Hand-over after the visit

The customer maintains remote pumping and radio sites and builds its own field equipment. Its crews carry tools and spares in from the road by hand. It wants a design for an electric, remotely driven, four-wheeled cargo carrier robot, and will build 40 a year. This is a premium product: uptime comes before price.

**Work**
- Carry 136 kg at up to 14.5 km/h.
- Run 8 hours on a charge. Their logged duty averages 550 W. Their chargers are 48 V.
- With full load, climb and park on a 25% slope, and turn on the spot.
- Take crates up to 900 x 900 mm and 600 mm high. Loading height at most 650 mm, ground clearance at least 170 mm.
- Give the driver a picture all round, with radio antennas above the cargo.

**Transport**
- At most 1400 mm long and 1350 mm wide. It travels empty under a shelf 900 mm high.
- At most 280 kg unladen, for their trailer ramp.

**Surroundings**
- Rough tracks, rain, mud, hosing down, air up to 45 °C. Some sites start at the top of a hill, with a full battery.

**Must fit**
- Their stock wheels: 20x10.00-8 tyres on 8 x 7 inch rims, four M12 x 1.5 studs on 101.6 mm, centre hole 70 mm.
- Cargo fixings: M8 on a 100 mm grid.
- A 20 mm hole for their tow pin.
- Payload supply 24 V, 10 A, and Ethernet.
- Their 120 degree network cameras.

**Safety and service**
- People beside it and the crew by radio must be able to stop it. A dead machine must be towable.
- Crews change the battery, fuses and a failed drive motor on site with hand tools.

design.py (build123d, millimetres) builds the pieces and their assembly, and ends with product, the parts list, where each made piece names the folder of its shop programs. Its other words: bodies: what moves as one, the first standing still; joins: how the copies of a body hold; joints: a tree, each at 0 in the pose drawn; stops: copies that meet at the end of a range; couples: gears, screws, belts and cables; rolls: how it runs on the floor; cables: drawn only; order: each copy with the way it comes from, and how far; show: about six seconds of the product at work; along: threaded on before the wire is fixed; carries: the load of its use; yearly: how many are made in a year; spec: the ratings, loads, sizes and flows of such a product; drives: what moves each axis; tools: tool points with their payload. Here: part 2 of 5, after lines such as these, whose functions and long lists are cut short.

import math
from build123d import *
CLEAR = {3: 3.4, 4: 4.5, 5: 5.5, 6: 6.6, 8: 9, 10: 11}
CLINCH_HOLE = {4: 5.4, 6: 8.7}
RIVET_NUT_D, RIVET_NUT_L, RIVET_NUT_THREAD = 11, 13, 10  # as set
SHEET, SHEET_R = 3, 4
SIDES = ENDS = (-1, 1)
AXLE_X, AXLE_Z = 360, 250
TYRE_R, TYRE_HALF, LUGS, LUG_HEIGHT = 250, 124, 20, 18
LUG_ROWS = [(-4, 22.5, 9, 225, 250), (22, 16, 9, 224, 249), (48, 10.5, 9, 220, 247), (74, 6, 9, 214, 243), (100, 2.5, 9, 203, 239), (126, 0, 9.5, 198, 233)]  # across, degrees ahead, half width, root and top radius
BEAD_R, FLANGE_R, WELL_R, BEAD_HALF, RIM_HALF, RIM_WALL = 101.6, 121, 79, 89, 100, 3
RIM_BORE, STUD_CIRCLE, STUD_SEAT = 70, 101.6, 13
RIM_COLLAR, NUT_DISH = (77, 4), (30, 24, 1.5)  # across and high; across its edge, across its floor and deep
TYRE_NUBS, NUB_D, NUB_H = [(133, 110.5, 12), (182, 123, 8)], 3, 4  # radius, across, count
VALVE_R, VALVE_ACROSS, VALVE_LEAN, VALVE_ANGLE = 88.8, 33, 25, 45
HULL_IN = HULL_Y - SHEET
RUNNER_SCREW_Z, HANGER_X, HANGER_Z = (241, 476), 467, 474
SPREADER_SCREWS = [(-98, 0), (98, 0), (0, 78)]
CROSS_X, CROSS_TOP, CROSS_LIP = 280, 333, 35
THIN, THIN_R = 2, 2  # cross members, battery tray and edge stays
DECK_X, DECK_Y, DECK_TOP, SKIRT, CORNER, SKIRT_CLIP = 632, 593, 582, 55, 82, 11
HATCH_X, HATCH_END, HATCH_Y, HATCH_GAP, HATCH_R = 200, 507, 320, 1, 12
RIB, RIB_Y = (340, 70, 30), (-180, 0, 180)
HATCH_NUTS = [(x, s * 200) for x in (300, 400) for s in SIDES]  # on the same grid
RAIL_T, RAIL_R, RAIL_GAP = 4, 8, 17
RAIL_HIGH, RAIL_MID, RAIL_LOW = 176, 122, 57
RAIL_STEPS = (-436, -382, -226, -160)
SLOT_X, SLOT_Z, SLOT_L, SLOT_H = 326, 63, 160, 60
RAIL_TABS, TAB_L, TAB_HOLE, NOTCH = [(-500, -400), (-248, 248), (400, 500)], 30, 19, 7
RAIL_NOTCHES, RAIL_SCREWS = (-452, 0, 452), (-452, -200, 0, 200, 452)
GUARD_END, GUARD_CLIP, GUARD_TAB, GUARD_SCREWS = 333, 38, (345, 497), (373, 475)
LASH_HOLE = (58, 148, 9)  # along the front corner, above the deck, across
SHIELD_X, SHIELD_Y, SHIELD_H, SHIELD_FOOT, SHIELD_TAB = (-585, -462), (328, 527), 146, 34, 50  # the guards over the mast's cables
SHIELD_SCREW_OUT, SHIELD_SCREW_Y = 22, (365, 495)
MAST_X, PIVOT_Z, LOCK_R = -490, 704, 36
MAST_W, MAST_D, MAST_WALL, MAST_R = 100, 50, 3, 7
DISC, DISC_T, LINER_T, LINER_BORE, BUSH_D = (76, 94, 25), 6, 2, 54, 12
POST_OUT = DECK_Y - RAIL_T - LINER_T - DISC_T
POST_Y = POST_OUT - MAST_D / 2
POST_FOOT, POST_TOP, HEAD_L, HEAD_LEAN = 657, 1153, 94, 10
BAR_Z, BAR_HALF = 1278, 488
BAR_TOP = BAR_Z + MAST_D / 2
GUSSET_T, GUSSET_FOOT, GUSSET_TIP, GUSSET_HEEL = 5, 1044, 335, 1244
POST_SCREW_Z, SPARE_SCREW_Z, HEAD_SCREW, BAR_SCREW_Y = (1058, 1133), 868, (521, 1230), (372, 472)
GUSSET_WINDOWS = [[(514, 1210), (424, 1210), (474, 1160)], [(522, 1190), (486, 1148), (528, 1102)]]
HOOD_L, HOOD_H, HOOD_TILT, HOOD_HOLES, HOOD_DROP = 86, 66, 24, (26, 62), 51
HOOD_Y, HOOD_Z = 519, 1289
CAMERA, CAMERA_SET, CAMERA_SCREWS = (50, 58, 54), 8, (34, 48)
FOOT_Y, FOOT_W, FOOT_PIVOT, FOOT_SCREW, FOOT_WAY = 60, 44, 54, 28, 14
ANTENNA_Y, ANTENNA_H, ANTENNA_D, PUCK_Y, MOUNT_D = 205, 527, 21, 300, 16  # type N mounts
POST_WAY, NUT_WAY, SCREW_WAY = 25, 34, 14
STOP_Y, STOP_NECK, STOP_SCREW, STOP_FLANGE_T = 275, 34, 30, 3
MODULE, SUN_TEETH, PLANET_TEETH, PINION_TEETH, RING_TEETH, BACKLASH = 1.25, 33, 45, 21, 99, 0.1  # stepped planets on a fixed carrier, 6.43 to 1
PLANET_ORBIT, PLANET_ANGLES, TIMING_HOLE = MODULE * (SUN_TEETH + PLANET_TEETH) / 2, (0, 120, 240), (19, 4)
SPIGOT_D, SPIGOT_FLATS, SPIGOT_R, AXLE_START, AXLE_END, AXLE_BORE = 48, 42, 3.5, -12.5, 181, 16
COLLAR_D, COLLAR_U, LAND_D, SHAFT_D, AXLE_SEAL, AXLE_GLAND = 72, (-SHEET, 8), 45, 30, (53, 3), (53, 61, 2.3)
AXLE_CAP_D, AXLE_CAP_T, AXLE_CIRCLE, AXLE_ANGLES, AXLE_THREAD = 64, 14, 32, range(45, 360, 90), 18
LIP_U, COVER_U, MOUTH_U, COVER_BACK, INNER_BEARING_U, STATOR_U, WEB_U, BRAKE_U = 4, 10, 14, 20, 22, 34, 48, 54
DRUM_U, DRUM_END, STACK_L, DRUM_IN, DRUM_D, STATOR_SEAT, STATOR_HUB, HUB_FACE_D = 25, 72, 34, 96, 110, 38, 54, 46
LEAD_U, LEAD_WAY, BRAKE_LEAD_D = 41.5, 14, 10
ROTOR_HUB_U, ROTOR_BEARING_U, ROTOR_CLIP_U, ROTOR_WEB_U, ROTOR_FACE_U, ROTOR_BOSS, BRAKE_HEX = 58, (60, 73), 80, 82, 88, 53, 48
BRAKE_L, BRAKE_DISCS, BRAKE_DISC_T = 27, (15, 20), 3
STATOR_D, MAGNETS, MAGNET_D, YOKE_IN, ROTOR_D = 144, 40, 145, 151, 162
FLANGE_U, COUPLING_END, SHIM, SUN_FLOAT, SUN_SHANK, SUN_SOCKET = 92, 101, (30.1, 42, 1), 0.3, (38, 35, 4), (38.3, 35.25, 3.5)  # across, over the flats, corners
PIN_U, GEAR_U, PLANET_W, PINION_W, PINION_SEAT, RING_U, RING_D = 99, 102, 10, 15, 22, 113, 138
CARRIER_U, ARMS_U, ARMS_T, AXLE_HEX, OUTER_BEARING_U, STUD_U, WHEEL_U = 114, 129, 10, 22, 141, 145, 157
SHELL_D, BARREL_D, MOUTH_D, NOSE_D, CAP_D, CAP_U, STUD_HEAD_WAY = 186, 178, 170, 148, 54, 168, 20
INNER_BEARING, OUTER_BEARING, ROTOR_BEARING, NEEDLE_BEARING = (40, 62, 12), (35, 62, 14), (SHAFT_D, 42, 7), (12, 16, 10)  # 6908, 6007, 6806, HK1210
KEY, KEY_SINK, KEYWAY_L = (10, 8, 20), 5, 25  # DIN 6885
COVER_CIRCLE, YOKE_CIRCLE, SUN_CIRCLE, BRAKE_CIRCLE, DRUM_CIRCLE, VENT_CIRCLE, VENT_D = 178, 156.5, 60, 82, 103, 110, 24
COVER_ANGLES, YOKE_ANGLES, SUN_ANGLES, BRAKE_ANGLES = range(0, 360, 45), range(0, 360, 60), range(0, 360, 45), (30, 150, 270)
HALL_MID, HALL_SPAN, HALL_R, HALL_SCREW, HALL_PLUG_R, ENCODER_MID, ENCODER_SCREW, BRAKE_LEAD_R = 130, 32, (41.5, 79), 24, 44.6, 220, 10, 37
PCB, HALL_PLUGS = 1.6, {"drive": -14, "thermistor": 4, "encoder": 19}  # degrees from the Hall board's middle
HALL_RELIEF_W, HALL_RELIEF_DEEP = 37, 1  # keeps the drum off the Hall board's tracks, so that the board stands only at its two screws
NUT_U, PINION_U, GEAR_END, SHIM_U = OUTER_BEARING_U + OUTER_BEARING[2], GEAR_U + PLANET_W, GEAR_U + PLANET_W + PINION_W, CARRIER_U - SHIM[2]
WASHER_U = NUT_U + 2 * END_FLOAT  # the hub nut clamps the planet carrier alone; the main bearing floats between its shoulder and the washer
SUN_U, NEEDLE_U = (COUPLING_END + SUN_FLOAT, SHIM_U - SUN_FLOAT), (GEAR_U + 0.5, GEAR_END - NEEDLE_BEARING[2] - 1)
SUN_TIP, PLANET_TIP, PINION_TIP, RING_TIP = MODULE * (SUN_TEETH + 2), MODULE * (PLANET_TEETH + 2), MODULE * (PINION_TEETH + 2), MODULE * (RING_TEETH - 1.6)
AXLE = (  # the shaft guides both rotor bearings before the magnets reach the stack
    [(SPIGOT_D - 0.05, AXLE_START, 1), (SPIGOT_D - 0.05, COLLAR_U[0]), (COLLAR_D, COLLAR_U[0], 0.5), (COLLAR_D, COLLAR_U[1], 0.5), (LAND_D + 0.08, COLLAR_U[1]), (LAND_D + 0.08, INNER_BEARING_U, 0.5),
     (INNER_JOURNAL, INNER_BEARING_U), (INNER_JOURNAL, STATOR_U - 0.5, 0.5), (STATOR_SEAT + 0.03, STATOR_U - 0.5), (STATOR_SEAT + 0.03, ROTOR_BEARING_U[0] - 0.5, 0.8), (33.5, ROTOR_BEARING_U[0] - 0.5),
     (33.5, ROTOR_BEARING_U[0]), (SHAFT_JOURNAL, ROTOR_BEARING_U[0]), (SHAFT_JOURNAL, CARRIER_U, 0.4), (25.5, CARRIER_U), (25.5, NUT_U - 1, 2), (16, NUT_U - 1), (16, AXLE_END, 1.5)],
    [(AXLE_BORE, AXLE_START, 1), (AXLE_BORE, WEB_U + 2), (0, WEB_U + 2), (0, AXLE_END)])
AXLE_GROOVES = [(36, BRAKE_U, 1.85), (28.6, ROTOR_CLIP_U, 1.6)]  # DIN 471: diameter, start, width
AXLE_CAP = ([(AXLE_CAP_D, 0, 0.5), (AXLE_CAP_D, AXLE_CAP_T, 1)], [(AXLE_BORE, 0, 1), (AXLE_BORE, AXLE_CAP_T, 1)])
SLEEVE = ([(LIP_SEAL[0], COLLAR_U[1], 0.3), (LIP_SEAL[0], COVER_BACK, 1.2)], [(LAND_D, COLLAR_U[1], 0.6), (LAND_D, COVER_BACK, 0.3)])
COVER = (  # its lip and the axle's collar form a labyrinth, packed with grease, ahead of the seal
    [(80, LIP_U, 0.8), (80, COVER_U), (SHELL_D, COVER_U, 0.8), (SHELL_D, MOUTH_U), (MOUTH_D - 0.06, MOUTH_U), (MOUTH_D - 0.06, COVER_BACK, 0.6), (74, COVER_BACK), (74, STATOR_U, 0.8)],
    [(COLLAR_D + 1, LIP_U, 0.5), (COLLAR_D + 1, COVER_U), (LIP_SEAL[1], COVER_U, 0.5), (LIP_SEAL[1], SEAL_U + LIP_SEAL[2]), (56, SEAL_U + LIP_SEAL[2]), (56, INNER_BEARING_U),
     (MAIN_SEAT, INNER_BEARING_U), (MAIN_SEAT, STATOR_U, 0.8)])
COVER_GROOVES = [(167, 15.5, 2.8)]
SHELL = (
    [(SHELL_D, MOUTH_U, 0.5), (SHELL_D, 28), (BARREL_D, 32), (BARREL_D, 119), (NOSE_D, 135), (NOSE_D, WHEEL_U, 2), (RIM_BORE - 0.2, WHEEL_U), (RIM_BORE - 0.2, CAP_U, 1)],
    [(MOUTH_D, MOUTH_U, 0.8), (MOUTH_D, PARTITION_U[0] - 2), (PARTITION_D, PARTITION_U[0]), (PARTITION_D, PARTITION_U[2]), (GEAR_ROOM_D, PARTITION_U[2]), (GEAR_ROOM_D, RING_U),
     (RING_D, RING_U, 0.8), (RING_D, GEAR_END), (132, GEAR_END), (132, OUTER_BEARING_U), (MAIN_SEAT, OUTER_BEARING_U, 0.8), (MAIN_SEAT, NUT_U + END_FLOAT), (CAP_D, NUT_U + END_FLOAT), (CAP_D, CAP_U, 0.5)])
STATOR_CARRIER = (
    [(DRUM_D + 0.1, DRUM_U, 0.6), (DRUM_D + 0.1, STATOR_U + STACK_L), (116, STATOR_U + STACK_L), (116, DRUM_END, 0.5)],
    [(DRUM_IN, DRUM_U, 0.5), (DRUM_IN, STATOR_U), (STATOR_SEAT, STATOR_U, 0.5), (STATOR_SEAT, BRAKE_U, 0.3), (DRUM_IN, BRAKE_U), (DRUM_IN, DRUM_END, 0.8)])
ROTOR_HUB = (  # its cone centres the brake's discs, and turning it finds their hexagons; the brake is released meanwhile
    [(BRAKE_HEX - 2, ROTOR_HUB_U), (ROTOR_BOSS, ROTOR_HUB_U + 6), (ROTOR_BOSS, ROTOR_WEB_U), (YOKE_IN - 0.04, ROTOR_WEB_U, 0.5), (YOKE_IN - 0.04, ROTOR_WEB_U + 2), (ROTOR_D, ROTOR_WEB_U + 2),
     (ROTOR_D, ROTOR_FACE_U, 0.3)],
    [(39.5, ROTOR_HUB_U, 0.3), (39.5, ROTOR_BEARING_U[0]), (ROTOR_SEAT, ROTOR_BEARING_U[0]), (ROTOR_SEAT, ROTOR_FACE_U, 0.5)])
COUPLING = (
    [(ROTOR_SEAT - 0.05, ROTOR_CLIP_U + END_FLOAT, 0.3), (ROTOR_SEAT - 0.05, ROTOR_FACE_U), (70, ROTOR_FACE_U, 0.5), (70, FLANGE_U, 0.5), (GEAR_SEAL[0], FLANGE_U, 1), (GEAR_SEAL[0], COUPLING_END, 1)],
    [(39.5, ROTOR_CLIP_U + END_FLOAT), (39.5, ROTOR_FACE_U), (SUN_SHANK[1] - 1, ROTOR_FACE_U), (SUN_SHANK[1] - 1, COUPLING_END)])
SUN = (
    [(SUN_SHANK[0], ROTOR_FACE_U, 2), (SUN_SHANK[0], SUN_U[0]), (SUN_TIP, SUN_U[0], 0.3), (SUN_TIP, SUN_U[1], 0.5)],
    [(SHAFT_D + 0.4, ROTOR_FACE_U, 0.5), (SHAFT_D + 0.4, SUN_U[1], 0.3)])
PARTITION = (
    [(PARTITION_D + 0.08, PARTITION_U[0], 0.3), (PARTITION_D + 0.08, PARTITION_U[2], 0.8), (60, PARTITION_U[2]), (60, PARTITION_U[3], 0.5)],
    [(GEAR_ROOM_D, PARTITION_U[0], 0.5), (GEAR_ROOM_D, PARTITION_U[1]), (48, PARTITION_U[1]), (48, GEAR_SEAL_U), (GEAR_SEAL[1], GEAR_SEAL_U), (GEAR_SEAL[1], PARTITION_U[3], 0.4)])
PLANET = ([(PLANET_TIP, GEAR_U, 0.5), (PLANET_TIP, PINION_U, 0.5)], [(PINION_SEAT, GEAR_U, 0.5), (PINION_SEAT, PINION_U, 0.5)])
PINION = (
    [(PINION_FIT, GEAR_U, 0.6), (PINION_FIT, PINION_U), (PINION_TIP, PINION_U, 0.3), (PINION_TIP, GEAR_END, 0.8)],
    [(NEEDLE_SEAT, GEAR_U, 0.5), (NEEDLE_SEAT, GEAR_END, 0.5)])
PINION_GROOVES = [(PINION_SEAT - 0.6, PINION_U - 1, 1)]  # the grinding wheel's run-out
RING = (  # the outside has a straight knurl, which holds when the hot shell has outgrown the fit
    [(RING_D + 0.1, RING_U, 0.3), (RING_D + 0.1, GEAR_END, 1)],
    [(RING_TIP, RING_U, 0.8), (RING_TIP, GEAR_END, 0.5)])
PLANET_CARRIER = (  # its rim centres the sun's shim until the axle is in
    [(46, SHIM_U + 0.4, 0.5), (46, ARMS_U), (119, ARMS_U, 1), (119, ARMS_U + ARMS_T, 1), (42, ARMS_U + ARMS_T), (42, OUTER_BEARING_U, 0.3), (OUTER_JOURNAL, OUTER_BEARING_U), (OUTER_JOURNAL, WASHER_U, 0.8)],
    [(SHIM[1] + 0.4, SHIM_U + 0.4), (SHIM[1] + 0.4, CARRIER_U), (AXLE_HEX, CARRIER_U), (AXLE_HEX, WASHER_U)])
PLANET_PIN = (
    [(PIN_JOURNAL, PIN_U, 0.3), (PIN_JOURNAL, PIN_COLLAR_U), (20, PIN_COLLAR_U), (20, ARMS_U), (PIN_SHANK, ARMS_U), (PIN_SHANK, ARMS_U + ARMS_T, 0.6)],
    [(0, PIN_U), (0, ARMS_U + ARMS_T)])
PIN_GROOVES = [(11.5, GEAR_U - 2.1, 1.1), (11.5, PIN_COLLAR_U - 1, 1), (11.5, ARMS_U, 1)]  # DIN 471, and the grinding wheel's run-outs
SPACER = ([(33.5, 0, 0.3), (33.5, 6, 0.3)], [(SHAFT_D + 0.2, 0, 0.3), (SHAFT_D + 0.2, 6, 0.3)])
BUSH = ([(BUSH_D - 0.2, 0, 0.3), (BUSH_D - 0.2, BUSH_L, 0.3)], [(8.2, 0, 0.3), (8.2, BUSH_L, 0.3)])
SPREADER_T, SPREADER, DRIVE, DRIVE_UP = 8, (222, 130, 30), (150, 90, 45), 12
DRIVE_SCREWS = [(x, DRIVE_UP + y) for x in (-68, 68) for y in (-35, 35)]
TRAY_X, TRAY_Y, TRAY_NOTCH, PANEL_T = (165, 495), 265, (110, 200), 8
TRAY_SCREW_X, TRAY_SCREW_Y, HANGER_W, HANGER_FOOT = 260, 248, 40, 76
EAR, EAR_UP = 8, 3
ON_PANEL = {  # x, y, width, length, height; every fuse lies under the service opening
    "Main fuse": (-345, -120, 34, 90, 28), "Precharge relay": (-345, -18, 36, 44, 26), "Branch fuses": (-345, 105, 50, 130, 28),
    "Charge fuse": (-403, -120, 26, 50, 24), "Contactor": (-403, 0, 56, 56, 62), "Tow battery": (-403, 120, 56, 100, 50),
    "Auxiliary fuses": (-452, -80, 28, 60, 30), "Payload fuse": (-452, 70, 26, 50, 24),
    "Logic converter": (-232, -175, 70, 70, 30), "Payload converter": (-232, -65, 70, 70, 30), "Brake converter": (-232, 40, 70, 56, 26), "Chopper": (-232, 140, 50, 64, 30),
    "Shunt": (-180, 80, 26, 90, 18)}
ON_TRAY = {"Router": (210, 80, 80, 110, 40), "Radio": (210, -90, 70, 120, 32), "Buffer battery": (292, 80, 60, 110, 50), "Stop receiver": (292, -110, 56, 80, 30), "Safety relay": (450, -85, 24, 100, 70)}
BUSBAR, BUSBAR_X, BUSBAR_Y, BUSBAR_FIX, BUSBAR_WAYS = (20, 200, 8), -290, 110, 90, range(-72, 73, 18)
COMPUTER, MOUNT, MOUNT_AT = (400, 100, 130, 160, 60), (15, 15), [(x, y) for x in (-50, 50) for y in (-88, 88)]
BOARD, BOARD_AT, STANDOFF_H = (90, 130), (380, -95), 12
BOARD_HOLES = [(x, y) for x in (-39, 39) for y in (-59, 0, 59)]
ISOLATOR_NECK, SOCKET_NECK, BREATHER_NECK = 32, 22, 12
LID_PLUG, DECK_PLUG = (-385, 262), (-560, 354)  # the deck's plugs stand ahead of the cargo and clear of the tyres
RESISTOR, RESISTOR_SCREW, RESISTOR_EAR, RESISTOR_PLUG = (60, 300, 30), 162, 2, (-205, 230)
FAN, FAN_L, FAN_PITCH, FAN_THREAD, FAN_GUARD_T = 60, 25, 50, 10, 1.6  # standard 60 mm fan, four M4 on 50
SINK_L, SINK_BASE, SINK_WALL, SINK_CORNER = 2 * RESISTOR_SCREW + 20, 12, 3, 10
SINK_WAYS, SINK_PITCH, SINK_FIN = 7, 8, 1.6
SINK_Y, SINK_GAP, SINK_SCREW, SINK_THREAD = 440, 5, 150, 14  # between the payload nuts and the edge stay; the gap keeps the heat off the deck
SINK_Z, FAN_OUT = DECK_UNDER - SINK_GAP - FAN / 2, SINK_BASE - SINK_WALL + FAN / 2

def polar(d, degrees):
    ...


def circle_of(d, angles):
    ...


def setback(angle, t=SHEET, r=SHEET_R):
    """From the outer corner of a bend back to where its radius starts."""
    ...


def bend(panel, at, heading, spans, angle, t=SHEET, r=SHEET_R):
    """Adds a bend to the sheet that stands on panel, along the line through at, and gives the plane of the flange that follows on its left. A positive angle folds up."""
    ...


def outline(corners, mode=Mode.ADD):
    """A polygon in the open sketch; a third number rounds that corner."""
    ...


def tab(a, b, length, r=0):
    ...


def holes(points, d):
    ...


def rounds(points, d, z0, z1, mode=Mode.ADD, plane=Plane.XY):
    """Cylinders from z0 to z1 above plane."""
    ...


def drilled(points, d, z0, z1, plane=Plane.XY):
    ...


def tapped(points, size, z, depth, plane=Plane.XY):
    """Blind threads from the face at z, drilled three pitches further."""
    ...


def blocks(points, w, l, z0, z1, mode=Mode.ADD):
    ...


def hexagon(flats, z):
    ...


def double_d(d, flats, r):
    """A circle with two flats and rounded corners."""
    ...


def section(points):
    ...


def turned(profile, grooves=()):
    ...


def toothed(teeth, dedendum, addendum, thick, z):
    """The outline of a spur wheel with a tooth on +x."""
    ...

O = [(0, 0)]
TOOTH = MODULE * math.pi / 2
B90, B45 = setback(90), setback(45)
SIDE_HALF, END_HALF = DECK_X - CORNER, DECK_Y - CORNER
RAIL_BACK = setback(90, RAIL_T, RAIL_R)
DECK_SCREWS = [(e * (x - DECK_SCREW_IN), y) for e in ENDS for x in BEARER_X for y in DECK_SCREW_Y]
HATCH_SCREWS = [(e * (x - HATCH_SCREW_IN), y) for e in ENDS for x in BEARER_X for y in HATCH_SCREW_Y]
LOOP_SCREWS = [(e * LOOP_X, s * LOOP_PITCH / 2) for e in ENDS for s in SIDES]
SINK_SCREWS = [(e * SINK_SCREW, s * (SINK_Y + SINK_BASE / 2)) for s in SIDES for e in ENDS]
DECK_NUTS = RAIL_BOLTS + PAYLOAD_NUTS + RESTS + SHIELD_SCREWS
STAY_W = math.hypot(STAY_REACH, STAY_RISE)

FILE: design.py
def make_deck():
    """The origin is in the middle of its underside."""
    x, y = DECK_X - B90, DECK_Y - B90
    with BuildPart() as deck:
        with BuildSketch():
            quarter = [(x, END_HALF), (x - 3, END_HALF), (SIDE_HALF, y - 3), (SIDE_HALF, y)]
            outline(quarter + [(-u, v) for u, v in quarter[::-1]] + [(-u, -v) for u, v in quarter] + [(u, -v) for u, v in quarter[::-1]])
            RectangleRounded(2 * HATCH_END, 2 * HATCH_Y, HATCH_R, mode=Mode.SUBTRACT)
            holes(DECK_NUTS, RIVET_NUT_D)
            holes([(x, y) for x, y in DECK_SCREWS if abs(y) > HATCH_Y], 7)
            holes(SINK_SCREWS, 7)
            holes(LOOP_SCREWS, CLINCH_HOLE[4])
            holes([(DECK_PLUG[0], s * DECK_PLUG[1]) for s in SIDES], SOCKET_NECK + 0.5)
        extrude(amount=SHEET)
        for at, heading, half in (((0, y), 0, SIDE_HALF), ((0, -y), 180, SIDE_HALF), ((x, 0), -90, END_HALF), ((-x, 0), 90, END_HALF)):
            skirt = bend(Plane.XY, at, heading, [(-half, half)], -90)
            deep, clip = SKIRT - B90, SKIRT_CLIP if half == SIDE_HALF else SKIRT_CLIP / 2
            with BuildSketch(skirt):
                outline([(-half, 0), (half, 0), (half, deep - SKIRT_CLIP), (half - clip, deep), (clip - half, deep), (-half, deep - SKIRT_CLIP)])
            extrude(amount=SHEET)
    return deck.part


def make_edge_stay():
    """Closes the deck's side edge to a triangular box."""
    with BuildPart() as stay:
        with BuildSketch():
            with Locations((0, STAY_W / 2)):
                Rectangle(2 * (SIDE_HALF - 2), STAY_W)
        extrude(amount=THIN)
    return stay.part


def hatch_sketch(first, last):
    """A panel of the deck from x = first to last, with its screw holes and two hand slots."""
    with BuildSketch() as sketch:
        with Locations(((first + last) / 2, 0)):
            RectangleRounded(last - first - 2 * HATCH_GAP, 2 * (HATCH_Y - HATCH_GAP), HATCH_R - HATCH_GAP)
            with GridLocations(0, 2 * HATCH_Y - 100, 1, 2):
                SlotOverall(100, 28, mode=Mode.SUBTRACT)
        holes([(x, y) for x, y in DECK_SCREWS + HATCH_SCREWS if first < x < last and abs(y) < HATCH_Y], 7)
    return sketch.sketch


def make_hatch():
    with BuildPart() as hatch:
        extrude(hatch_sketch(-HATCH_X, HATCH_X), amount=SHEET)
    return hatch.part


def make_hatch_rib():
    """A channel that spans the battery's hatch from bearer to bearer, welded to it along both edges."""
    long, wide, high = RIB
    back, span = THIN + THIN_R, (-long / 2, long / 2)
    with BuildPart() as rib:
        with BuildSketch():
            Rectangle(long, wide - 2 * back)
        extrude(amount=THIN)
        for s in SIDES:
            web = bend(Plane.XY, (0, s * (wide / 2 - back)), 90 - 90 * s, [span], 90, THIN, THIN_R)
            with BuildSketch(web):
                tab(*span, high - back)
            extrude(amount=THIN)
    return rib.part


def make_service_hatch():
    """The origin is in the deck's middle."""
    with BuildPart() as hatch:
        extrude(hatch_sketch(HATCH_X, HATCH_END), amount=SHEET)
        drilled(HATCH_NUTS, RIVET_NUT_D, 0, SHEET)
    return hatch.part


def rail_foot(panel, spans, notches, screws):
    """Tabs under a rail's wall, bent in to lie on the deck, with a notch through the bend at each of notches."""
    for a, b in spans:
        cuts = [a, *(n + way * NOTCH / 2 for n in sorted(notches) if a < n < b for way in (-1, 1)), b]
        necks = list(zip(cuts[::2], cuts[1::2]))
        with BuildSketch(panel) as neck:
            for u, v in necks:
                outline([(u, RAIL_BACK), (v, RAIL_BACK), (v, RAIL_GAP), (u, RAIL_GAP)])
        extrude(neck.sketch, amount=RAIL_T)
        foot = bend(panel, (0, RAIL_BACK), 180, [(-v, -u) for u, v in necks], 90, RAIL_T, RAIL_R)
        with BuildSketch(foot) as flat:
            tab(-b, -a, TAB_L, 6)
            holes([(-x, TAB_HOLE) for x in screws if a < x < b], CLEAR[8])
        extrude(flat.sketch, amount=RAIL_T)


def make_right_rail():
    """The side rail and both its corner guards in one sheet; x along the deck, y up from it, z inward."""
    back = setback(45, RAIL_T, RAIL_R)
    half, corner, guard = SIDE_HALF - back, CORNER * math.sqrt(2) - 2 * back, END_HALF - GUARD_END - back
    a, b, c, d = RAIL_STEPS
    pivot = PIVOT_Z - DECK_TOP
    with BuildPart() as rail:
        with BuildSketch():
            outline([(-half, RAIL_GAP), (half, RAIL_GAP), (half, RAIL_MID), (-c, RAIL_MID, 6), (-d, RAIL_LOW, 6), (d, RAIL_LOW, 6), (c, RAIL_MID, 6), (b, RAIL_MID, 6), (a, RAIL_HIGH, 6), (-half, RAIL_HIGH)])
            with Locations(*[(e * SLOT_X, SLOT_Z) for e in ENDS]):
                SlotOverall(SLOT_L, SLOT_H, mode=Mode.SUBTRACT)
            holes([(MAST_X, pivot)], BUSH_D)
            holes([(MAST_X + u, pivot + v) for u, v in circle_of(2 * LOCK_R, range(0, 360, 90))], CLEAR[8])
        extrude(amount=RAIL_T)
        rail_foot(Plane.XY, RAIL_TABS, RAIL_NOTCHES, RAIL_SCREWS)
        for end, high in ((-1, RAIL_HIGH), (1, RAIL_MID)):
            span = [sorted((-end * RAIL_GAP, -end * high))]
            panel = bend(Plane.XY, (end * half, 0), -90 * end, span, 45, RAIL_T, RAIL_R)
            with BuildSketch(panel):
                tab(*span[0], corner)
                if end < 0:
                    holes([(LASH_HOLE[1], LASH_HOLE[0])], LASH_HOLE[2])
            extrude(amount=RAIL_T)
            panel = bend(panel, (0, corner), 0, span, 45, RAIL_T, RAIL_R)
            wall = Plane(panel.origin, x_dir=panel.y_dir * end, z_dir=panel.z_dir)
            along = lambda y: end * (END_HALF - back - y)
            with BuildSketch(wall):
                outline([(0, RAIL_GAP), (end * guard, RAIL_GAP), (end * guard, high - GUARD_CLIP, 6), (end * (guard - GUARD_CLIP), high, 6), (0, high)])
            extrude(amount=RAIL_T)
            screws = [along(y) for y in GUARD_SCREWS]
            rail_foot(wall, [sorted(map(along, GUARD_TAB))], screws, screws)
    return rail.part


def make_left_rail():
    with BuildPart() as rail:
        add(make_right_rail())
        mirror(about=Plane.YZ, mode=Mode.REPLACE)
    return rail.part


def make_right_cable_guard():
    """Keeps the cargo off the mast's cables and their plug; the post and the rail close its other sides. z = 0 is under its roof."""
    (front, rear), (inner, outer) = SHIELD_X, SHIELD_Y
    wall = SHIELD_H - B90 - SHEET_R - SHEET
    walls = (((rear - B90, 0), -90, (-outer, -inner - B90 - SHEET), None, [-y for y in SHIELD_SCREW_Y]),
             ((0, inner + B90), 180, (B90 + SHEET - rear, -front), (-front - SHIELD_TAB, -front), [-front - SHIELD_TAB / 2]))
    with BuildPart() as guard:
        with BuildSketch():
            x, y = rear - B90, inner + B90
            outline([(front, y), (x - SHEET, y), (x - SHEET, y + SHEET), (x, y + SHEET), (x, outer), (front, outer, 10)])
        extrude(amount=SHEET)
        for at, heading, span, foot_span, screws in walls:
            panel = bend(Plane.XY, at, heading, [span], -90)
            with BuildSketch(panel):
                tab(*span, wall)
                if foot_span:
                    outline([(span[0], wall), (foot_span[0], wall), (foot_span[0], wall - SHEET), (span[0], wall - SHEET)], Mode.SUBTRACT)
            extrude(amount=SHEET)
            foot = bend(panel, (0, wall), 0, [foot_span or span], 90)
            with BuildSketch(foot):
                tab(*(foot_span or span), SHIELD_FOOT, 6)
                holes([(along, SHIELD_SCREW_OUT - SHEET_R) for along in screws], CLEAR[8])
            extrude(amount=SHEET)
    return guard.part


def make_left_cable_guard():
    with BuildPart() as guard:
        add(make_right_cable_guard())
        mirror(about=Plane.XZ, mode=Mode.REPLACE)
    return guard.part


# ---------------------------------------------------------------- mast

HOOD_HALF = MAST_W / 2
HOOD_SCREWS = [(HOOD_Y + u, HOOD_Z + v) for u, v in (polar(2 * (HOOD_HOLES[1] - a), -HOOD_TILT) for a in HOOD_HOLES)]
GUSSET_SCREWS = [(POST_Y, z) for z in POST_SCREW_Z] + [HEAD_SCREW] + HOOD_SCREWS + [(y, BAR_Z) for y in BAR_SCREW_Y]
HEAD_FOOT = POST_TOP + B90 * math.sin(math.radians(HEAD_LEAN))
LOCKS = (-LOCK_R, LOCK_R)
STOP_SCREWS = [s * STOP_Y + way * STOP_SCREW for s in SIDES for way in SIDES]


def mast_tube(plane):
    with BuildSketch(plane) as tube:
        RectangleRounded(MAST_W, MAST_D, MAST_R)
        RectangleRounded(MAST_W - 2 * MAST_WALL, MAST_D - 2 * MAST_WALL, MAST_R - MAST_WALL, mode=Mode.SUBTRACT)
    return tube.sketch


def make_post():
    """The origin is on the pivot's line; -y is outboard."""
    with BuildPart() as post:
        extrude(mast_tube(Plane.XY.offset(POST_FOOT - PIVOT_Z)), amount=POST_TOP - POST_FOOT)
        drilled([(0, z - PIVOT_Z) for z in (SPARE_SCREW_Z, *POST_SCREW_Z)], RIVET_NUT_D, -MAST_W, MAST_W, Plane.YZ)
        drilled([(0, z) for z in LOCKS], RIVET_NUT_D, 0, MAST_D, Plane.XZ)
        drilled(O, CLEAR[8], 0, MAST_D, Plane.XZ)
        drilled(O, POST_WAY, 0, -MAST_D, Plane.XZ)
    return post.part


def pivot_pad(bore):
    with BuildSketch() as pad:
        RectangleRounded(*DISC)
        holes(O, bore)
        holes([(0, y) for y in LOCKS], RIVET_NUT_D + 0.5)
    return pad.sketch


def make_pivot_disc():
    with BuildPart() as disc:
        extrude(pivot_pad(BUSH_D + 0.2), amount=DISC_T)
    return disc.part


def make_pivot_liner():
    """A ring that rubs on the rail under the disc springs' force, with 27 N m a side, so that the unlocked mast stays where it is let go."""
    with BuildPart() as liner:
        extrude(pivot_pad(LINER_BORE), amount=LINER_T)
    return liner.part


def make_pivot_bush():
    with BuildPart() as bush:
        turned(BUSH)
    return bush.part


def make_post_head():
    """A leaning channel on top of the post; y up its web, z inboard."""
    lean = math.radians(HEAD_LEAN)
    local = lambda y, z: ((POST_OUT - y) * math.sin(lean) + (z - HEAD_FOOT) * math.cos(lean), (POST_OUT - y) * math.cos(lean) - (z - HEAD_FOOT) * math.sin(lean) - B90)
    inner, (y, z) = POST_OUT - MAST_D, HEAD_SCREW
    with BuildPart() as head:
        with BuildSketch():
            tab(B90 - HOOD_HALF, HOOD_HALF - B90, HEAD_L)
        extrude(amount=SHEET)
        for s in SIDES:
            cheek = bend(Plane.XY, (s * (HOOD_HALF - B90), 0), -90 * s, [sorted((0, -s * HEAD_L))], 90)
            with BuildSketch(cheek):
                corners = [(0, 0), local(inner, POST_TOP), local(inner, z - 35), local(y - 17, z - 14), local(y - 17, z + 17), (HEAD_L, 0)]
                outline([(-s * u, v) for u, v in corners])
                holes([(-s * u, v) for u, v in [local(y, z)]], RIVET_NUT_D)
            extrude(amount=SHEET)
    return head.part


def make_crossbar():
    with BuildPart() as bar:
        extrude(mast_tube(Plane.XZ), amount=BAR_HALF, both=True)
        drilled([(s * y, 0) for s in SIDES for y in BAR_SCREW_Y], RIVET_NUT_D, -MAST_W, MAST_W, Plane.YZ)
        mounts = [(0, s * y) for s in SIDES for y in (ANTENNA_Y, PUCK_Y)]
        screws = [(0, s * FOOT_Y + way * FOOT_SCREW) for s in SIDES for way in SIDES]
        drilled(mounts, MOUNT_D + 0.5, 0, MAST_D)
        drilled(screws, CLEAR[6], 0, MAST_D)
        drilled([(0, s * FOOT_Y) for s in SIDES], FOOT_WAY, 0, MAST_D)
        drilled([(s * STOP_Y, 0) for s in SIDES], SOCKET_NECK + 0.5, 0, -MAST_W, Plane.YZ)  # 22 mm stop buttons
        drilled([(y, 0) for y in STOP_SCREWS], RIVET_NUT_D, 0, -MAST_W, Plane.YZ)
        drilled(mounts, NUT_WAY, 0, -MAST_D)
        drilled(screws, SCREW_WAY, 0, -MAST_D)
    return bar.part


def make_gusset():
    """x outboard from the mast's middle, y above the ground."""
    neck = POST_OUT - HEAD_L * math.tan(math.radians(HEAD_LEAN)) - 1
    with BuildPart() as gusset:
        with BuildSketch():
            outline([(POST_OUT, GUSSET_FOOT, 4), (POST_OUT, POST_TOP), (neck, POST_TOP + HEAD_L + 6), (neck + 4, BAR_Z + 4, 10), (HOOD_Y, BAR_TOP + 2, 10), (BAR_HALF, BAR_TOP), (GUSSET_TIP, BAR_TOP, 6),
                     (GUSSET_TIP, GUSSET_HEEL, 6), (POST_OUT - MAST_D, GUSSET_FOOT, 6)])
            for window in GUSSET_WINDOWS:
                outline([(*p, 3) for p in window], Mode.SUBTRACT)
            holes(GUSSET_SCREWS, CLEAR[8])
        extrude(amount=GUSSET_T / 2, both=True)
    return gusset.part


def make_hood():
    """The origin is between its rear screws; the camera looks along -x."""
    front, back = -HOOD_HOLES[1], HOOD_L - HOOD_HOLES[1]
    roof = Plane.XY.offset(HOOD_DROP - SHEET)
    with BuildPart() as hood:
        with BuildSketch(roof):
            with Locations(((front + back) / 2, 0)):
                Rectangle(HOOD_L, MAST_W - 2 * B90)
            holes([(front + a, 0) for a in CAMERA_SCREWS], CLEAR[4])
        extrude(amount=SHEET)
        for s in SIDES:
            span = sorted((s * front, s * back))
            cheek = bend(roof, (0, s * (HOOD_HALF - B90)), 90 - 90 * s, [span], -90)
            with BuildSketch(cheek):
                tab(*span, HOOD_H - B90, 5)
                holes([(s * (front + a), HOOD_DROP - B90) for a in HOOD_HOLES], RIVET_NUT_D)
            extrude(amount=SHEET)
    return hood.part


def make_camera_foot():
    """The inner cheek, on -y, is slotted, so that the hood lifts off with its inner screw only slackened."""
    half = HOOD_HALF - SHEET_R
    with BuildPart() as foot:
        with BuildSketch():
            Rectangle(FOOT_W, 2 * half)
            holes(O, FOOT_WAY)
            holes([(0, s * FOOT_SCREW) for s in SIDES], CLINCH_HOLE[6])
        extrude(amount=SHEET)
        for s in SIDES:
            cheek = bend(Plane.XY, (0, s * half), 90 - 90 * s, [(-FOOT_W / 2, FOOT_W / 2)], 90)
            with BuildSketch(cheek):
                tab(-FOOT_W / 2, FOOT_W / 2, FOOT_PIVOT - B90 + 16, 14)
                holes([(0, FOOT_PIVOT - B90)], CLEAR[8])
                if s < 0:
                    with Locations((0, FOOT_PIVOT - B90)):
                        Rectangle(CLEAR[8], FOOT_W, align=(Align.CENTER, Align.MIN), mode=Mode.SUBTRACT)
            extrude(amount=SHEET)
    return foot.part


# ---------------------------------------------------------------- hub motor

STUDS = circle_of(STUD_CIRCLE, range(0, 360, 90))
DRUM_ANGLES = [HALL_MID + way * HALL_SCREW for way in SIDES] + [ENCODER_MID + way * ENCODER_SCREW for way in SIDES]
KEYWAY_TOP = STATOR_SEAT / 2 + KEY[1] - KEY_SINK + 0.3
COVER_THREAD, DRUM_THREAD = 9, 7
RING_GAPS = RING_TEETH, 1.1, 1.25, TOOTH + BACKLASH  # teeth, modules in and out, width
SCALLOPS, SCALLOP_D = circle_of(144, [a + 60 for a in PLANET_ANGLES]), 92


def make_axle():
    with BuildPart() as axle:
        turned(AXLE, AXLE_GROOVES)
        with BuildSketch(Plane.XY.offset(AXLE_START)):
            Circle(SPIGOT_D / 2 + 2)
            add(double_d(SPIGOT_D - 0.05, SPIGOT_FLATS - 0.06, SPIGOT_R + 0.5), mode=Mode.SUBTRACT)
        extrude(amount=COLLAR_U[0] - AXLE_START, mode=Mode.SUBTRACT)
        with BuildSketch(Plane.XY.offset(COLLAR_U[0])):
            Circle(AXLE_GLAND[1] / 2)
            Circle(AXLE_GLAND[0] / 2, mode=Mode.SUBTRACT)
        extrude(amount=AXLE_GLAND[2], mode=Mode.SUBTRACT)
        tapped(circle_of(AXLE_CIRCLE, AXLE_ANGLES), 8, AXLE_START, AXLE_THREAD)
        with BuildSketch(Plane.XY.offset(CARRIER_U)):
            Circle(SHAFT_D / 2)
            RegularPolygon((AXLE_HEX - 0.04) / 2, 6, major_radius=False, mode=Mode.SUBTRACT)
        extrude(amount=NUT_U - CARRIER_U, mode=Mode.SUBTRACT)
        drilled([(0, LEAD_U)], LEAD_WAY, -STATOR_SEAT, STATOR_SEAT, Plane.YZ)
        with BuildSketch(Plane.ZX.offset(STATOR_SEAT / 2 - KEY_SINK)):
            with Locations((STATOR_U + KEYWAY_L / 2, 0)):
                SlotOverall(KEYWAY_L, KEY[0])
        extrude(amount=KEY[1], mode=Mode.SUBTRACT)
    return axle.part

def make_axle_cap():
    """Draws the axle's collar against the axle plate, by screws that a ratchet reaches beside the leads."""
    with BuildPart() as cap:
        turned(AXLE_CAP)
        drilled(circle_of(AXLE_CIRCLE, AXLE_ANGLES), CLEAR[8], 0, AXLE_CAP_T)
    return cap.part


def make_seal_sleeve():
    """The lip seal's track: stainless, hardened and plunge ground."""
    with BuildPart() as sleeve:
        turned(SLEEVE)
    return sleeve.part


def make_cover():
    with BuildPart() as cover:
        turned(COVER, COVER_GROOVES)
        drilled(circle_of(COVER_CIRCLE, COVER_ANGLES), CLEAR[4], COVER_U, MOUTH_U)
    return cover.part


def make_shell():
    with BuildPart() as shell:
        turned(SHELL)
        tapped(circle_of(COVER_CIRCLE, COVER_ANGLES), 4, MOUTH_U, COVER_THREAD)
        drilled(STUDS, STUD_SEAT, OUTER_BEARING_U, WHEEL_U)
        drilled(STUDS, STUD_HEAD_WAY, OUTER_BEARING_U, STUD_U)
    return shell.part


def make_stator_carrier():
    with BuildPart() as carrier:
        turned(STATOR_CARRIER)
        recess = [(DRUM_IN, STATOR_U), (DRUM_IN, WEB_U), (STATOR_HUB, WEB_U), (STATOR_HUB, STATOR_U + 0.5), (HUB_FACE_D, STATOR_U + 0.5), (HUB_FACE_D, STATOR_U)]
        revolve(section([(d / 2, z) for d, z in recess]), Axis.Z, mode=Mode.SUBTRACT)
        blocks(O, DRUM_D + 2, LEAD_WAY, DRUM_U, WEB_U, Mode.SUBTRACT)
        with Locations(Rot(0, 0, HALL_MID)):
            blocks([(DRUM_IN / 2, 0)], DRUM_D - DRUM_IN + 2, HALL_RELIEF_W, DRUM_U, DRUM_U + HALL_RELIEF_DEEP, Mode.SUBTRACT)
        blocks([(0, KEYWAY_TOP / 2)], KEY[0], KEYWAY_TOP, STATOR_U, BRAKE_U, Mode.SUBTRACT)
        drilled(circle_of(BRAKE_CIRCLE, BRAKE_ANGLES), CLEAR[4], WEB_U, BRAKE_U)
        drilled([(-BRAKE_LEAD_R, 0)], BRAKE_LEAD_D, WEB_U, BRAKE_U)
        tapped(circle_of(DRUM_CIRCLE, DRUM_ANGLES), 3, DRUM_U, DRUM_THREAD)
    return carrier.part


def make_rotor_hub():
    with BuildPart() as hub:
        turned(ROTOR_HUB)
        with BuildSketch(Plane.XY.offset(ROTOR_HUB_U)):
            Circle(30)
            RegularPolygon((BRAKE_HEX - 0.1) / 2, 6, major_radius=False, mode=Mode.SUBTRACT)
        extrude(amount=ROTOR_WEB_U - 2 - ROTOR_HUB_U, mode=Mode.SUBTRACT)
        drilled(circle_of(SUN_CIRCLE, SUN_ANGLES), 4, ROTOR_WEB_U, ROTOR_FACE_U)
        drilled(circle_of(YOKE_CIRCLE, YOKE_ANGLES), CLEAR[3], ROTOR_WEB_U + 2, ROTOR_FACE_U)
        drilled(circle_of(VENT_CIRCLE, [a + 30 for a in YOKE_ANGLES]), VENT_D, ROTOR_WEB_U, ROTOR_FACE_U)
    return hub.part


def tooth_gaps(teeth, z):
    with BuildSketch(Plane.XY.offset(z)) as gaps:
        Circle(MODULE * (teeth / 2 + 2))
        add(toothed(teeth, 1.25, 1.1, TOOTH - BACKLASH, 0), mode=Mode.SUBTRACT)
    return gaps.sketch


def make_sun():
    """Floats between its coupling and a shim, so that the three planets share the load."""
    with BuildPart() as sun:
        turned(SUN)
        with BuildSketch(Plane.XY.offset(ROTOR_FACE_U)):
            Circle(SUN_TIP / 2)
            add(double_d(*SUN_SHANK), mode=Mode.SUBTRACT)
        extrude(amount=SUN_U[0] - ROTOR_FACE_U, mode=Mode.SUBTRACT)
        extrude(tooth_gaps(SUN_TEETH, SUN_U[0]), amount=SUN_U[1] - SUN_U[0], mode=Mode.SUBTRACT)
    return sun.part


def make_sun_coupling():
    """Retains the rotor's bearings, turns the sun by two flats, and is the track of the partition's seal."""
    with BuildPart() as coupling:
        turned(COUPLING)
        with BuildSketch(Plane.XY.offset(ROTOR_FACE_U)):
            add(double_d(*SUN_SOCKET))
        extrude(amount=COUPLING_END - ROTOR_FACE_U, mode=Mode.SUBTRACT)
        drilled(circle_of(SUN_CIRCLE, SUN_ANGLES), CLEAR[4], ROTOR_FACE_U, FLANGE_U)
    return coupling.part


def make_partition():
    """Shuts the greased gears off from the motor and its dry brake."""
    with BuildPart() as partition:
        turned(PARTITION)
    return partition.part


def make_planet():
    """Pressed onto its pinion in a fixture, with a tooth of each in line with the hole. The three holes point outward as the carrier goes into the ring."""
    with BuildPart() as planet:
        turned(PLANET)
        extrude(tooth_gaps(PLANET_TEETH, GEAR_U), amount=PLANET_W, mode=Mode.SUBTRACT)
        drilled([(TIMING_HOLE[0], 0)], TIMING_HOLE[1], GEAR_U, PINION_U)
    return planet.part


def make_planet_pinion():
    with BuildPart() as pinion:
        turned(PINION, PINION_GROOVES)
        extrude(tooth_gaps(PINION_TEETH, PINION_U), amount=PINION_W, mode=Mode.SUBTRACT)
    return pinion.part


def make_ring_gear():
    with BuildPart() as ring:
        turned(RING)
        extrude(toothed(*RING_GAPS, RING_U), amount=GEAR_END - RING_U, mode=Mode.SUBTRACT)
    return ring.part


def make_planet_carrier():
    with BuildPart() as carrier:
        turned(PLANET_CARRIER)
        extrude(hexagon(AXLE_HEX + 0.02, CARRIER_U), amount=WASHER_U - CARRIER_U, mode=Mode.SUBTRACT)
        drilled(circle_of(2 * PLANET_ORBIT, PLANET_ANGLES), NEEDLE_BEARING[0], ARMS_U, ARMS_U + ARMS_T)
        drilled(SCALLOPS, SCALLOP_D, ARMS_U, ARMS_U + ARMS_T)
    return carrier.part


def make_planet_pin():
    with BuildPart() as pin:
        turned(PLANET_PIN, PIN_GROOVES)
    return pin.part


def make_bearing_spacer():
    with BuildPart() as spacer:
        turned(SPACER)
    return spacer.part


def make_hall_board():
    """A sector about the axle, with its middle on +x."""
    with BuildPart() as board:
        with BuildSketch():
            Circle(HALL_R[1])
            Circle(HALL_R[0], mode=Mode.SUBTRACT)
            outline([(0, 0), polar(4 * HALL_R[1], -HALL_SPAN), polar(4 * HALL_R[1], HALL_SPAN)], Mode.INTERSECT)
            holes(circle_of(DRUM_CIRCLE, (-HALL_SCREW, HALL_SCREW)), 3.2)
        extrude(amount=PCB)
    return board.part


# ---------------------------------------------------------------- equipment carriers

ear_holes = lambda x, y, w, l, h: [(x, y + s * (l / 2 + EAR)) for s in SIDES]
TRAY_SCREWS = [(x, s * TRAY_SCREW_Y) for x in (TRAY_SCREW_X, HANGER_X) for s in SIDES]
PANEL_UNIT_SCREWS = [p for unit in ON_PANEL.values() for p in ear_holes(*unit)]
BUSBAR_SCREWS = [(BUSBAR_X, s * BUSBAR_Y + way * BUSBAR_FIX) for s in SIDES for way in SIDES]
TRAY_UNIT_SCREWS = [p for unit in ON_TRAY.values() for p in ear_holes(*unit)]
MOUNTS = [(COMPUTER[0] + x, COMPUTER[1] + y) for x, y in MOUNT_AT]
STANDOFFS = [(BOARD_AT[0] + x, BOARD_AT[1] + y) for x, y in BOARD_HOLES]
FAN_SCREWS = [(e * FAN_PITCH / 2, s * FAN_PITCH / 2) for e in ENDS for s in SIDES]


def tray_corners(end):
    """A shelf with a notch on each side, for the motor's leads and for a hand with a ratchet."""
    (near, far), (wide, deep) = TRAY_X, TRAY_NOTCH
    half = [(near, TRAY_Y, 10), (AXLE_X - wide / 2, TRAY_Y, 8), (AXLE_X - wide / 2, deep, 10), (AXLE_X + wide / 2, deep, 10), (AXLE_X + wide / 2, TRAY_Y, 8), (far, TRAY_Y, 10)]
    return [(end * x, y, r) for x, y, r in half] + [(end * x, -y, r) for x, y, r in half[::-1]]


def make_power_panel():
    with BuildPart() as panel:
        with BuildSketch():
            outline(tray_corners(-1))
            holes([(-x, y) for x, y in TRAY_SCREWS], CLEAR[6])
            holes(PANEL_UNIT_SCREWS + BUSBAR_SCREWS, 4)
        extrude(amount=PANEL_T)
    return panel.part


def make_electronics_tray():
    with BuildPart() as tray:
        with BuildSketch():
            outline(tray_corners(1))
            holes(TRAY_SCREWS, CLEAR[6])
            holes(TRAY_UNIT_SCREWS + MOUNTS, CLINCH_HOLE[4])
            holes(STANDOFFS, 4.2)
            with Locations(COMPUTER[:2], BOARD_AT):
                RectangleRounded(56, 140, 12, mode=Mode.SUBTRACT)
        extrude(amount=SHEET)
    return tray.part


def make_hanger():
    """Hangs a shelf from the hull's side; y up from the shelf, z inward."""
    up = HANGER_Z - CROSS_TOP
    with BuildPart() as hanger:
        with BuildSketch():
            outline([(-HANGER_W / 2, SHEET_R), (HANGER_W / 2, SHEET_R), (HANGER_W / 2, up + 14, 8), (-HANGER_W / 2, up + 14, 8)])
            holes([(0, up)], CLINCH_HOLE[6])
        extrude(amount=SHEET)
        foot = bend(Plane.XY, (0, SHEET_R), 180, [(-HANGER_W / 2, HANGER_W / 2)], 90)
        with BuildSketch(foot):
            tab(-HANGER_W / 2, HANGER_W / 2, HANGER_FOOT - B90, 8)
            holes([(0, HULL_IN - TRAY_SCREW_Y - B90)], CLINCH_HOLE[6])
        extrude(amount=SHEET)
    return hanger.part


def make_spreader():
    """Leads a drive's heat into the end wall."""
    wide, high, up = SPREADER
    with BuildPart() as spreader:
        with BuildSketch():
            top, bottom = up + high / 2, up - high / 2 - 10
            outline([(-wide / 2, bottom, 10), (wide / 2, bottom, 10), (wide / 2, up + 10, 20), (wide / 4, top, 20), (-wide / 4, top, 20), (-wide / 2, up + 10, 20)])
            holes(SPREADER_SCREWS, CLEAR[8])
            holes(DRIVE_SCREWS, 5)
        extrude(amount=SPREADER_T)
    return spreader.part


def sink_profile():
    """The outside and the air ways of the sink's section, as corners (x, z, radius). The outer ways leave the corners solid for the fan's screws."""
    box = lambda x, half, near, far, r: [(x - half, -far, r), (x + half, -far, r), (x + half, -near, r), (x - half, -near, r)]
    reaches = [FAN / 2 - (SINK_WALL if 0 < k < SINK_WAYS - 1 else SINK_CORNER) for k in range(SINK_WAYS)]
    ways = [box(SINK_PITCH * (k - (SINK_WAYS - 1) / 2), (SINK_PITCH - SINK_FIN) / 2, FAN_OUT - reach, FAN_OUT + reach, 2) for k, reach in enumerate(reaches)]
    return box(0, FAN / 2, 0, FAN_OUT + FAN / 2, 0.5), ways


def make_resistor_sink():
    """A length of hollow-fin profile along y; x is up, and the resistor lies on z = 0. Both ends are tapped for the fan, so it fits either side."""
    outside, ways = sink_profile()
    with BuildPart() as sink:
        with BuildSketch(Plane.XZ):
            outline(outside)
            for way in ways:
                outline(way, Mode.SUBTRACT)
        extrude(amount=SINK_L / 2, both=True)
        drilled([(0, e * RESISTOR_SCREW) for e in ENDS], 6, 0, -FAN_OUT)
        tapped([(e * SINK_SCREW, -SINK_BASE / 2) for e in ENDS], 6, FAN / 2, -SINK_THREAD, Plane.YZ)
        for e in ENDS:
            tapped([(x, z - FAN_OUT) for x, z in FAN_SCREWS], 4, e * SINK_L / 2, -e * FAN_THREAD, Plane.XZ)
    return sink.part


def make_busbar():
    with BuildPart() as bar:
        Box(*BUSBAR, align=(Align.CENTER, Align.CENTER, Align.MIN))
        drilled([(0, s * BUSBAR_FIX) for s in SIDES], CLEAR[4], 0, BUSBAR[2])
        drilled([(0, y) for y in BUSBAR_WAYS], 6, 0, BUSBAR[2])
    return bar.part


def make_safety_board():
    with BuildPart() as board:
        with BuildSketch():
            RectangleRounded(*BOARD, 3)
            holes(BOARD_HOLES, 3.2)
        extrude(amount=PCB)
    return board.part


# ---------------------------------------------------------------- bought wheels

VALVE_AT = Rot(0, 0, VALVE_ANGLE) * Pos(VALVE_R, 0, VALVE_ACROSS) * Rot(0, -VALVE_LEAN, 0)


def both_halves(half):
    return half + [(r, -a, *rest) for r, a, *rest in half[::-1]]


def make_tyre():
    """About z; seen from +z its chevrons point anticlockwise."""
    crown = TYRE_R - LUG_HEIGHT
    with BuildPart() as lug:
        for across, ahead, half, root, top in LUG_ROWS:
            with BuildSketch(Plane.XY.offset(across).rotated((0, 0, ahead))):
                outline([(root, -half - 5), (top, -half), (top, half), (root, half + 5)])
        loft()
        with Locations(Pos(219, 0, 127) * Rot(0, 14, 0)):
            Box(60, 50, 16, mode=Mode.SUBTRACT)
            Box(17, 9, 20, mode=Mode.SUBTRACT)
    with BuildPart() as tyre:
        with BuildSketch(Plane.XZ):
            with BuildLine():
                for s in SIDES:
                    Polyline((BEAD_R, s * 74), (BEAD_R, s * BEAD_HALF), (FLANGE_R - 7, s * BEAD_HALF), (FLANGE_R + 1, s * 96))
                    Spline((FLANGE_R + 1, s * 96), (135, s * 112), (165, s * TYRE_HALF), (189, s * 122))
                    Polyline((189, s * 122), (191, s * 124), (195, s * 123), (196, s * 119))
                Spline(*both_halves([(196, -119), (209, -104), (crown - 9, -68), (crown - 1, -25)]))
                Spline(*both_halves([(BEAD_R, -74), (124, -84), (142, -105), (168, -114), (192, -102), (crown - 22, -66), (crown - 13, -25)]))
            make_face()
        revolve(axis=Axis.Z)
        for s in SIDES:
            revolve(section([(FLANGE_R + 2, s * 95), (FLANGE_R + 2, s * 102), (FLANGE_R + 5, s * 105), (FLANGE_R + 8, s * 102)]), Axis.Z)
            for r, across, count in TYRE_NUBS:
                rounds(circle_of(2 * r, range(15, 360, 360 // count)), NUB_D, s * (across - NUB_H), s * (across + NUB_H))
        with PolarLocations(0, LUGS, start_angle=4):
            add(lug.part)
        with PolarLocations(0, LUGS, start_angle=4 + 180 / LUGS):
            add(lug.part.mirror(Plane.XY))
    return tyre.part


def make_rim():
    """Two pressed halves, welded back to back."""
    w, barrel = RIM_WALL, BEAD_R - RIM_WALL
    half = [(RIM_BORE / 2, w), (WELL_R, w, 6), (WELL_R, 24, 9), (barrel, 42, 7), (barrel, BEAD_HALF + w, 8), (FLANGE_R - 8, BEAD_HALF + w, 5), (FLANGE_R - 2, RIM_HALF),
            (FLANGE_R, RIM_HALF - 2), (FLANGE_R - 7, BEAD_HALF), (BEAD_R, BEAD_HALF), (BEAD_R, 41, 9), (WELL_R + w, 23, 6)]
    with BuildPart() as rim:
        revolve(section(both_halves(half)), Axis.Z)
        with Locations(*[(*p, w) for p in STUDS]):
            Cone(NUT_DISH[1] / 2, NUT_DISH[0] / 2, NUT_DISH[2], align=(Align.CENTER, Align.CENTER, Align.MAX), mode=Mode.SUBTRACT)
        revolve(section([(RIM_BORE / 2, 0), (RIM_COLLAR[0] / 2, 0), (RIM_COLLAR[0] / 2, w + RIM_COLLAR[1], 2), (RIM_BORE / 2, w + RIM_COLLAR[1])]), Axis.Z)
        drilled(STUDS, 13, -w, w)
        drilled(O, 11, -10, 8, Plane(VALVE_AT))
    return rim.part


def make_valve():
    with BuildPart() as valve:
        revolve(section([(0, -7), (5.7, -7), (5.7, 6), (4.2, 18), (4, 24), (3.85, 24), (3.85, 31), (0, 31)]), Axis.Z)
    return valve.part


def make_valve_cap():
    with BuildPart() as cap:
        revolve(section([(0, 32), (3.85, 32), (3.85, 24), (5.2, 24), (4.8, 35, 1.5), (0, 35)]), Axis.Z)
    return cap.part


# ---------------------------------------------------------------- bought hub motor parts


def make_ring(inside, outside, width, inner_edge=0, outer_edge=0):
    with BuildPart() as ring:
        turned([[(d, z, edge) if edge else (d, z) for z in (0, width)] for d, edge in ((outside, outer_edge), (inside, inner_edge))])
    return ring.part


def make_bearing(bore, outside, width):
    """Its inner and its outer ring; balls and seals count to the outer."""
    split = bore + 0.32 * (outside - bore)
    edge = 0.3 if width < 10 else 0.6
    return make_ring(bore, split, width, inner_edge=edge), make_ring(split + 0.6, outside, width, outer_edge=edge)


def make_lip_seal(bore, outside, width):
    """A dust lip at z = 0, and the main lip on the open side."""
    r, rim, t = bore / 2, outside / 2, (outside - bore) / 8
    with BuildPart() as seal:
        revolve(section([(r, 0), (rim, 0), (rim, width), (rim - t, width), (rim - t, width / 4), (r + 1.5 * t, width / 4), (r + 1.5 * t, 0.85 * width), (r + t / 2, 0.85 * width),
                         (r, 0.65 * width), (r + t / 2, width / 4)]), Axis.Z)
    return seal.part


def make_o_ring(bore, cord):
    with BuildPart() as ring:
        Torus((bore + cord) / 2, cord / 2)
    return ring.part


def make_circlip(groove, outside, t):
    with BuildPart() as clip:
        with BuildSketch():
            Circle(outside / 2)
            Circle(groove / 2, mode=Mode.SUBTRACT)
            Rectangle(outside, groove / 8, align=(Align.MIN, Align.CENTER), mode=Mode.SUBTRACT)
        extrude(amount=t)
    return clip.part


def make_key():
    """Form AB; the tip of its round end is at the origin."""
    wide, high, long = KEY
    with BuildPart() as key:
        with BuildSketch():
            with Locations((wide / 2, 0)):
                Circle(wide / 2)
                Rectangle(long - wide / 2, wide, align=(Align.MIN, Align.CENTER))
        extrude(amount=high)
    return key.part


def make_stator():
    """36 wound teeth and the ring that joins their phases."""
    with BuildPart() as stator:
        turned(([(STATOR_D, STATOR_U), (STATOR_D, STATOR_U + STACK_L)], [(DRUM_D, STATOR_U), (DRUM_D, STATOR_U + STACK_L)]))
        with BuildSketch(Plane.XY.offset(STATOR_U - 6)):
            with PolarLocations(65, 36):
                Rectangle(10, 9)
        extrude(amount=STACK_L + 12)
        turned(([(122, STATOR_U - 6), (122, STATOR_U)], [(116, STATOR_U - 6), (116, STATOR_U)]))
    return stator.part


def make_rotor():
    """A steel yoke with its magnets."""
    with BuildPart() as rotor:
        turned(([(ROTOR_D, STATOR_U - 5), (ROTOR_D, ROTOR_WEB_U + 2)], [(YOKE_IN, STATOR_U - 5), (YOKE_IN, ROTOR_WEB_U + 2, 0.3)]))
        with BuildSketch(Plane.XY.offset(STATOR_U - 5)):
            with PolarLocations(MAGNET_D / 2 + 2, MAGNETS):
                Rectangle(4, 10)
        extrude(amount=STACK_L + 6)
        drilled(circle_of(YOKE_CIRCLE, YOKE_ANGLES), 3, ROTOR_WEB_U - 6, ROTOR_WEB_U + 2)
    return rotor.part


def make_brake():
    with BuildPart() as brake:
        turned(([(94, 0, 0.5), (94, BRAKE_L, 0.5)], [(56, 0), (56, BRAKE_L, 0.5)]))
        for z in BRAKE_DISCS:
            drilled(O, 73, z - 0.2, z + BRAKE_DISC_T + 0.2)
        drilled(circle_of(BRAKE_CIRCLE, BRAKE_ANGLES), 4, 0, 9)
    return brake.part


def make_brake_disc():
    with BuildPart() as disc:
        rounds(O, 72, 0, BRAKE_DISC_T)
        extrude(hexagon(BRAKE_HEX, 0), amount=BRAKE_DISC_T, mode=Mode.SUBTRACT)
        chamfer(disc.faces().sort_by(Axis.Z)[-1].inner_wires()[0].edges(), 0.6)
    return disc.part


def make_encoder_head():
    """Its middle lies on +x; z = 0 is the face that it is screwed to."""
    with BuildPart() as head:
        blocks([(48, 0)], 14, 28, -2, 0)
        blocks([(44, 0)], 6, 14, 0, 6)
        drilled(circle_of(DRUM_CIRCLE, (-ENCODER_SCREW, ENCODER_SCREW)), CLEAR[3], -2, 0)
    return head.part
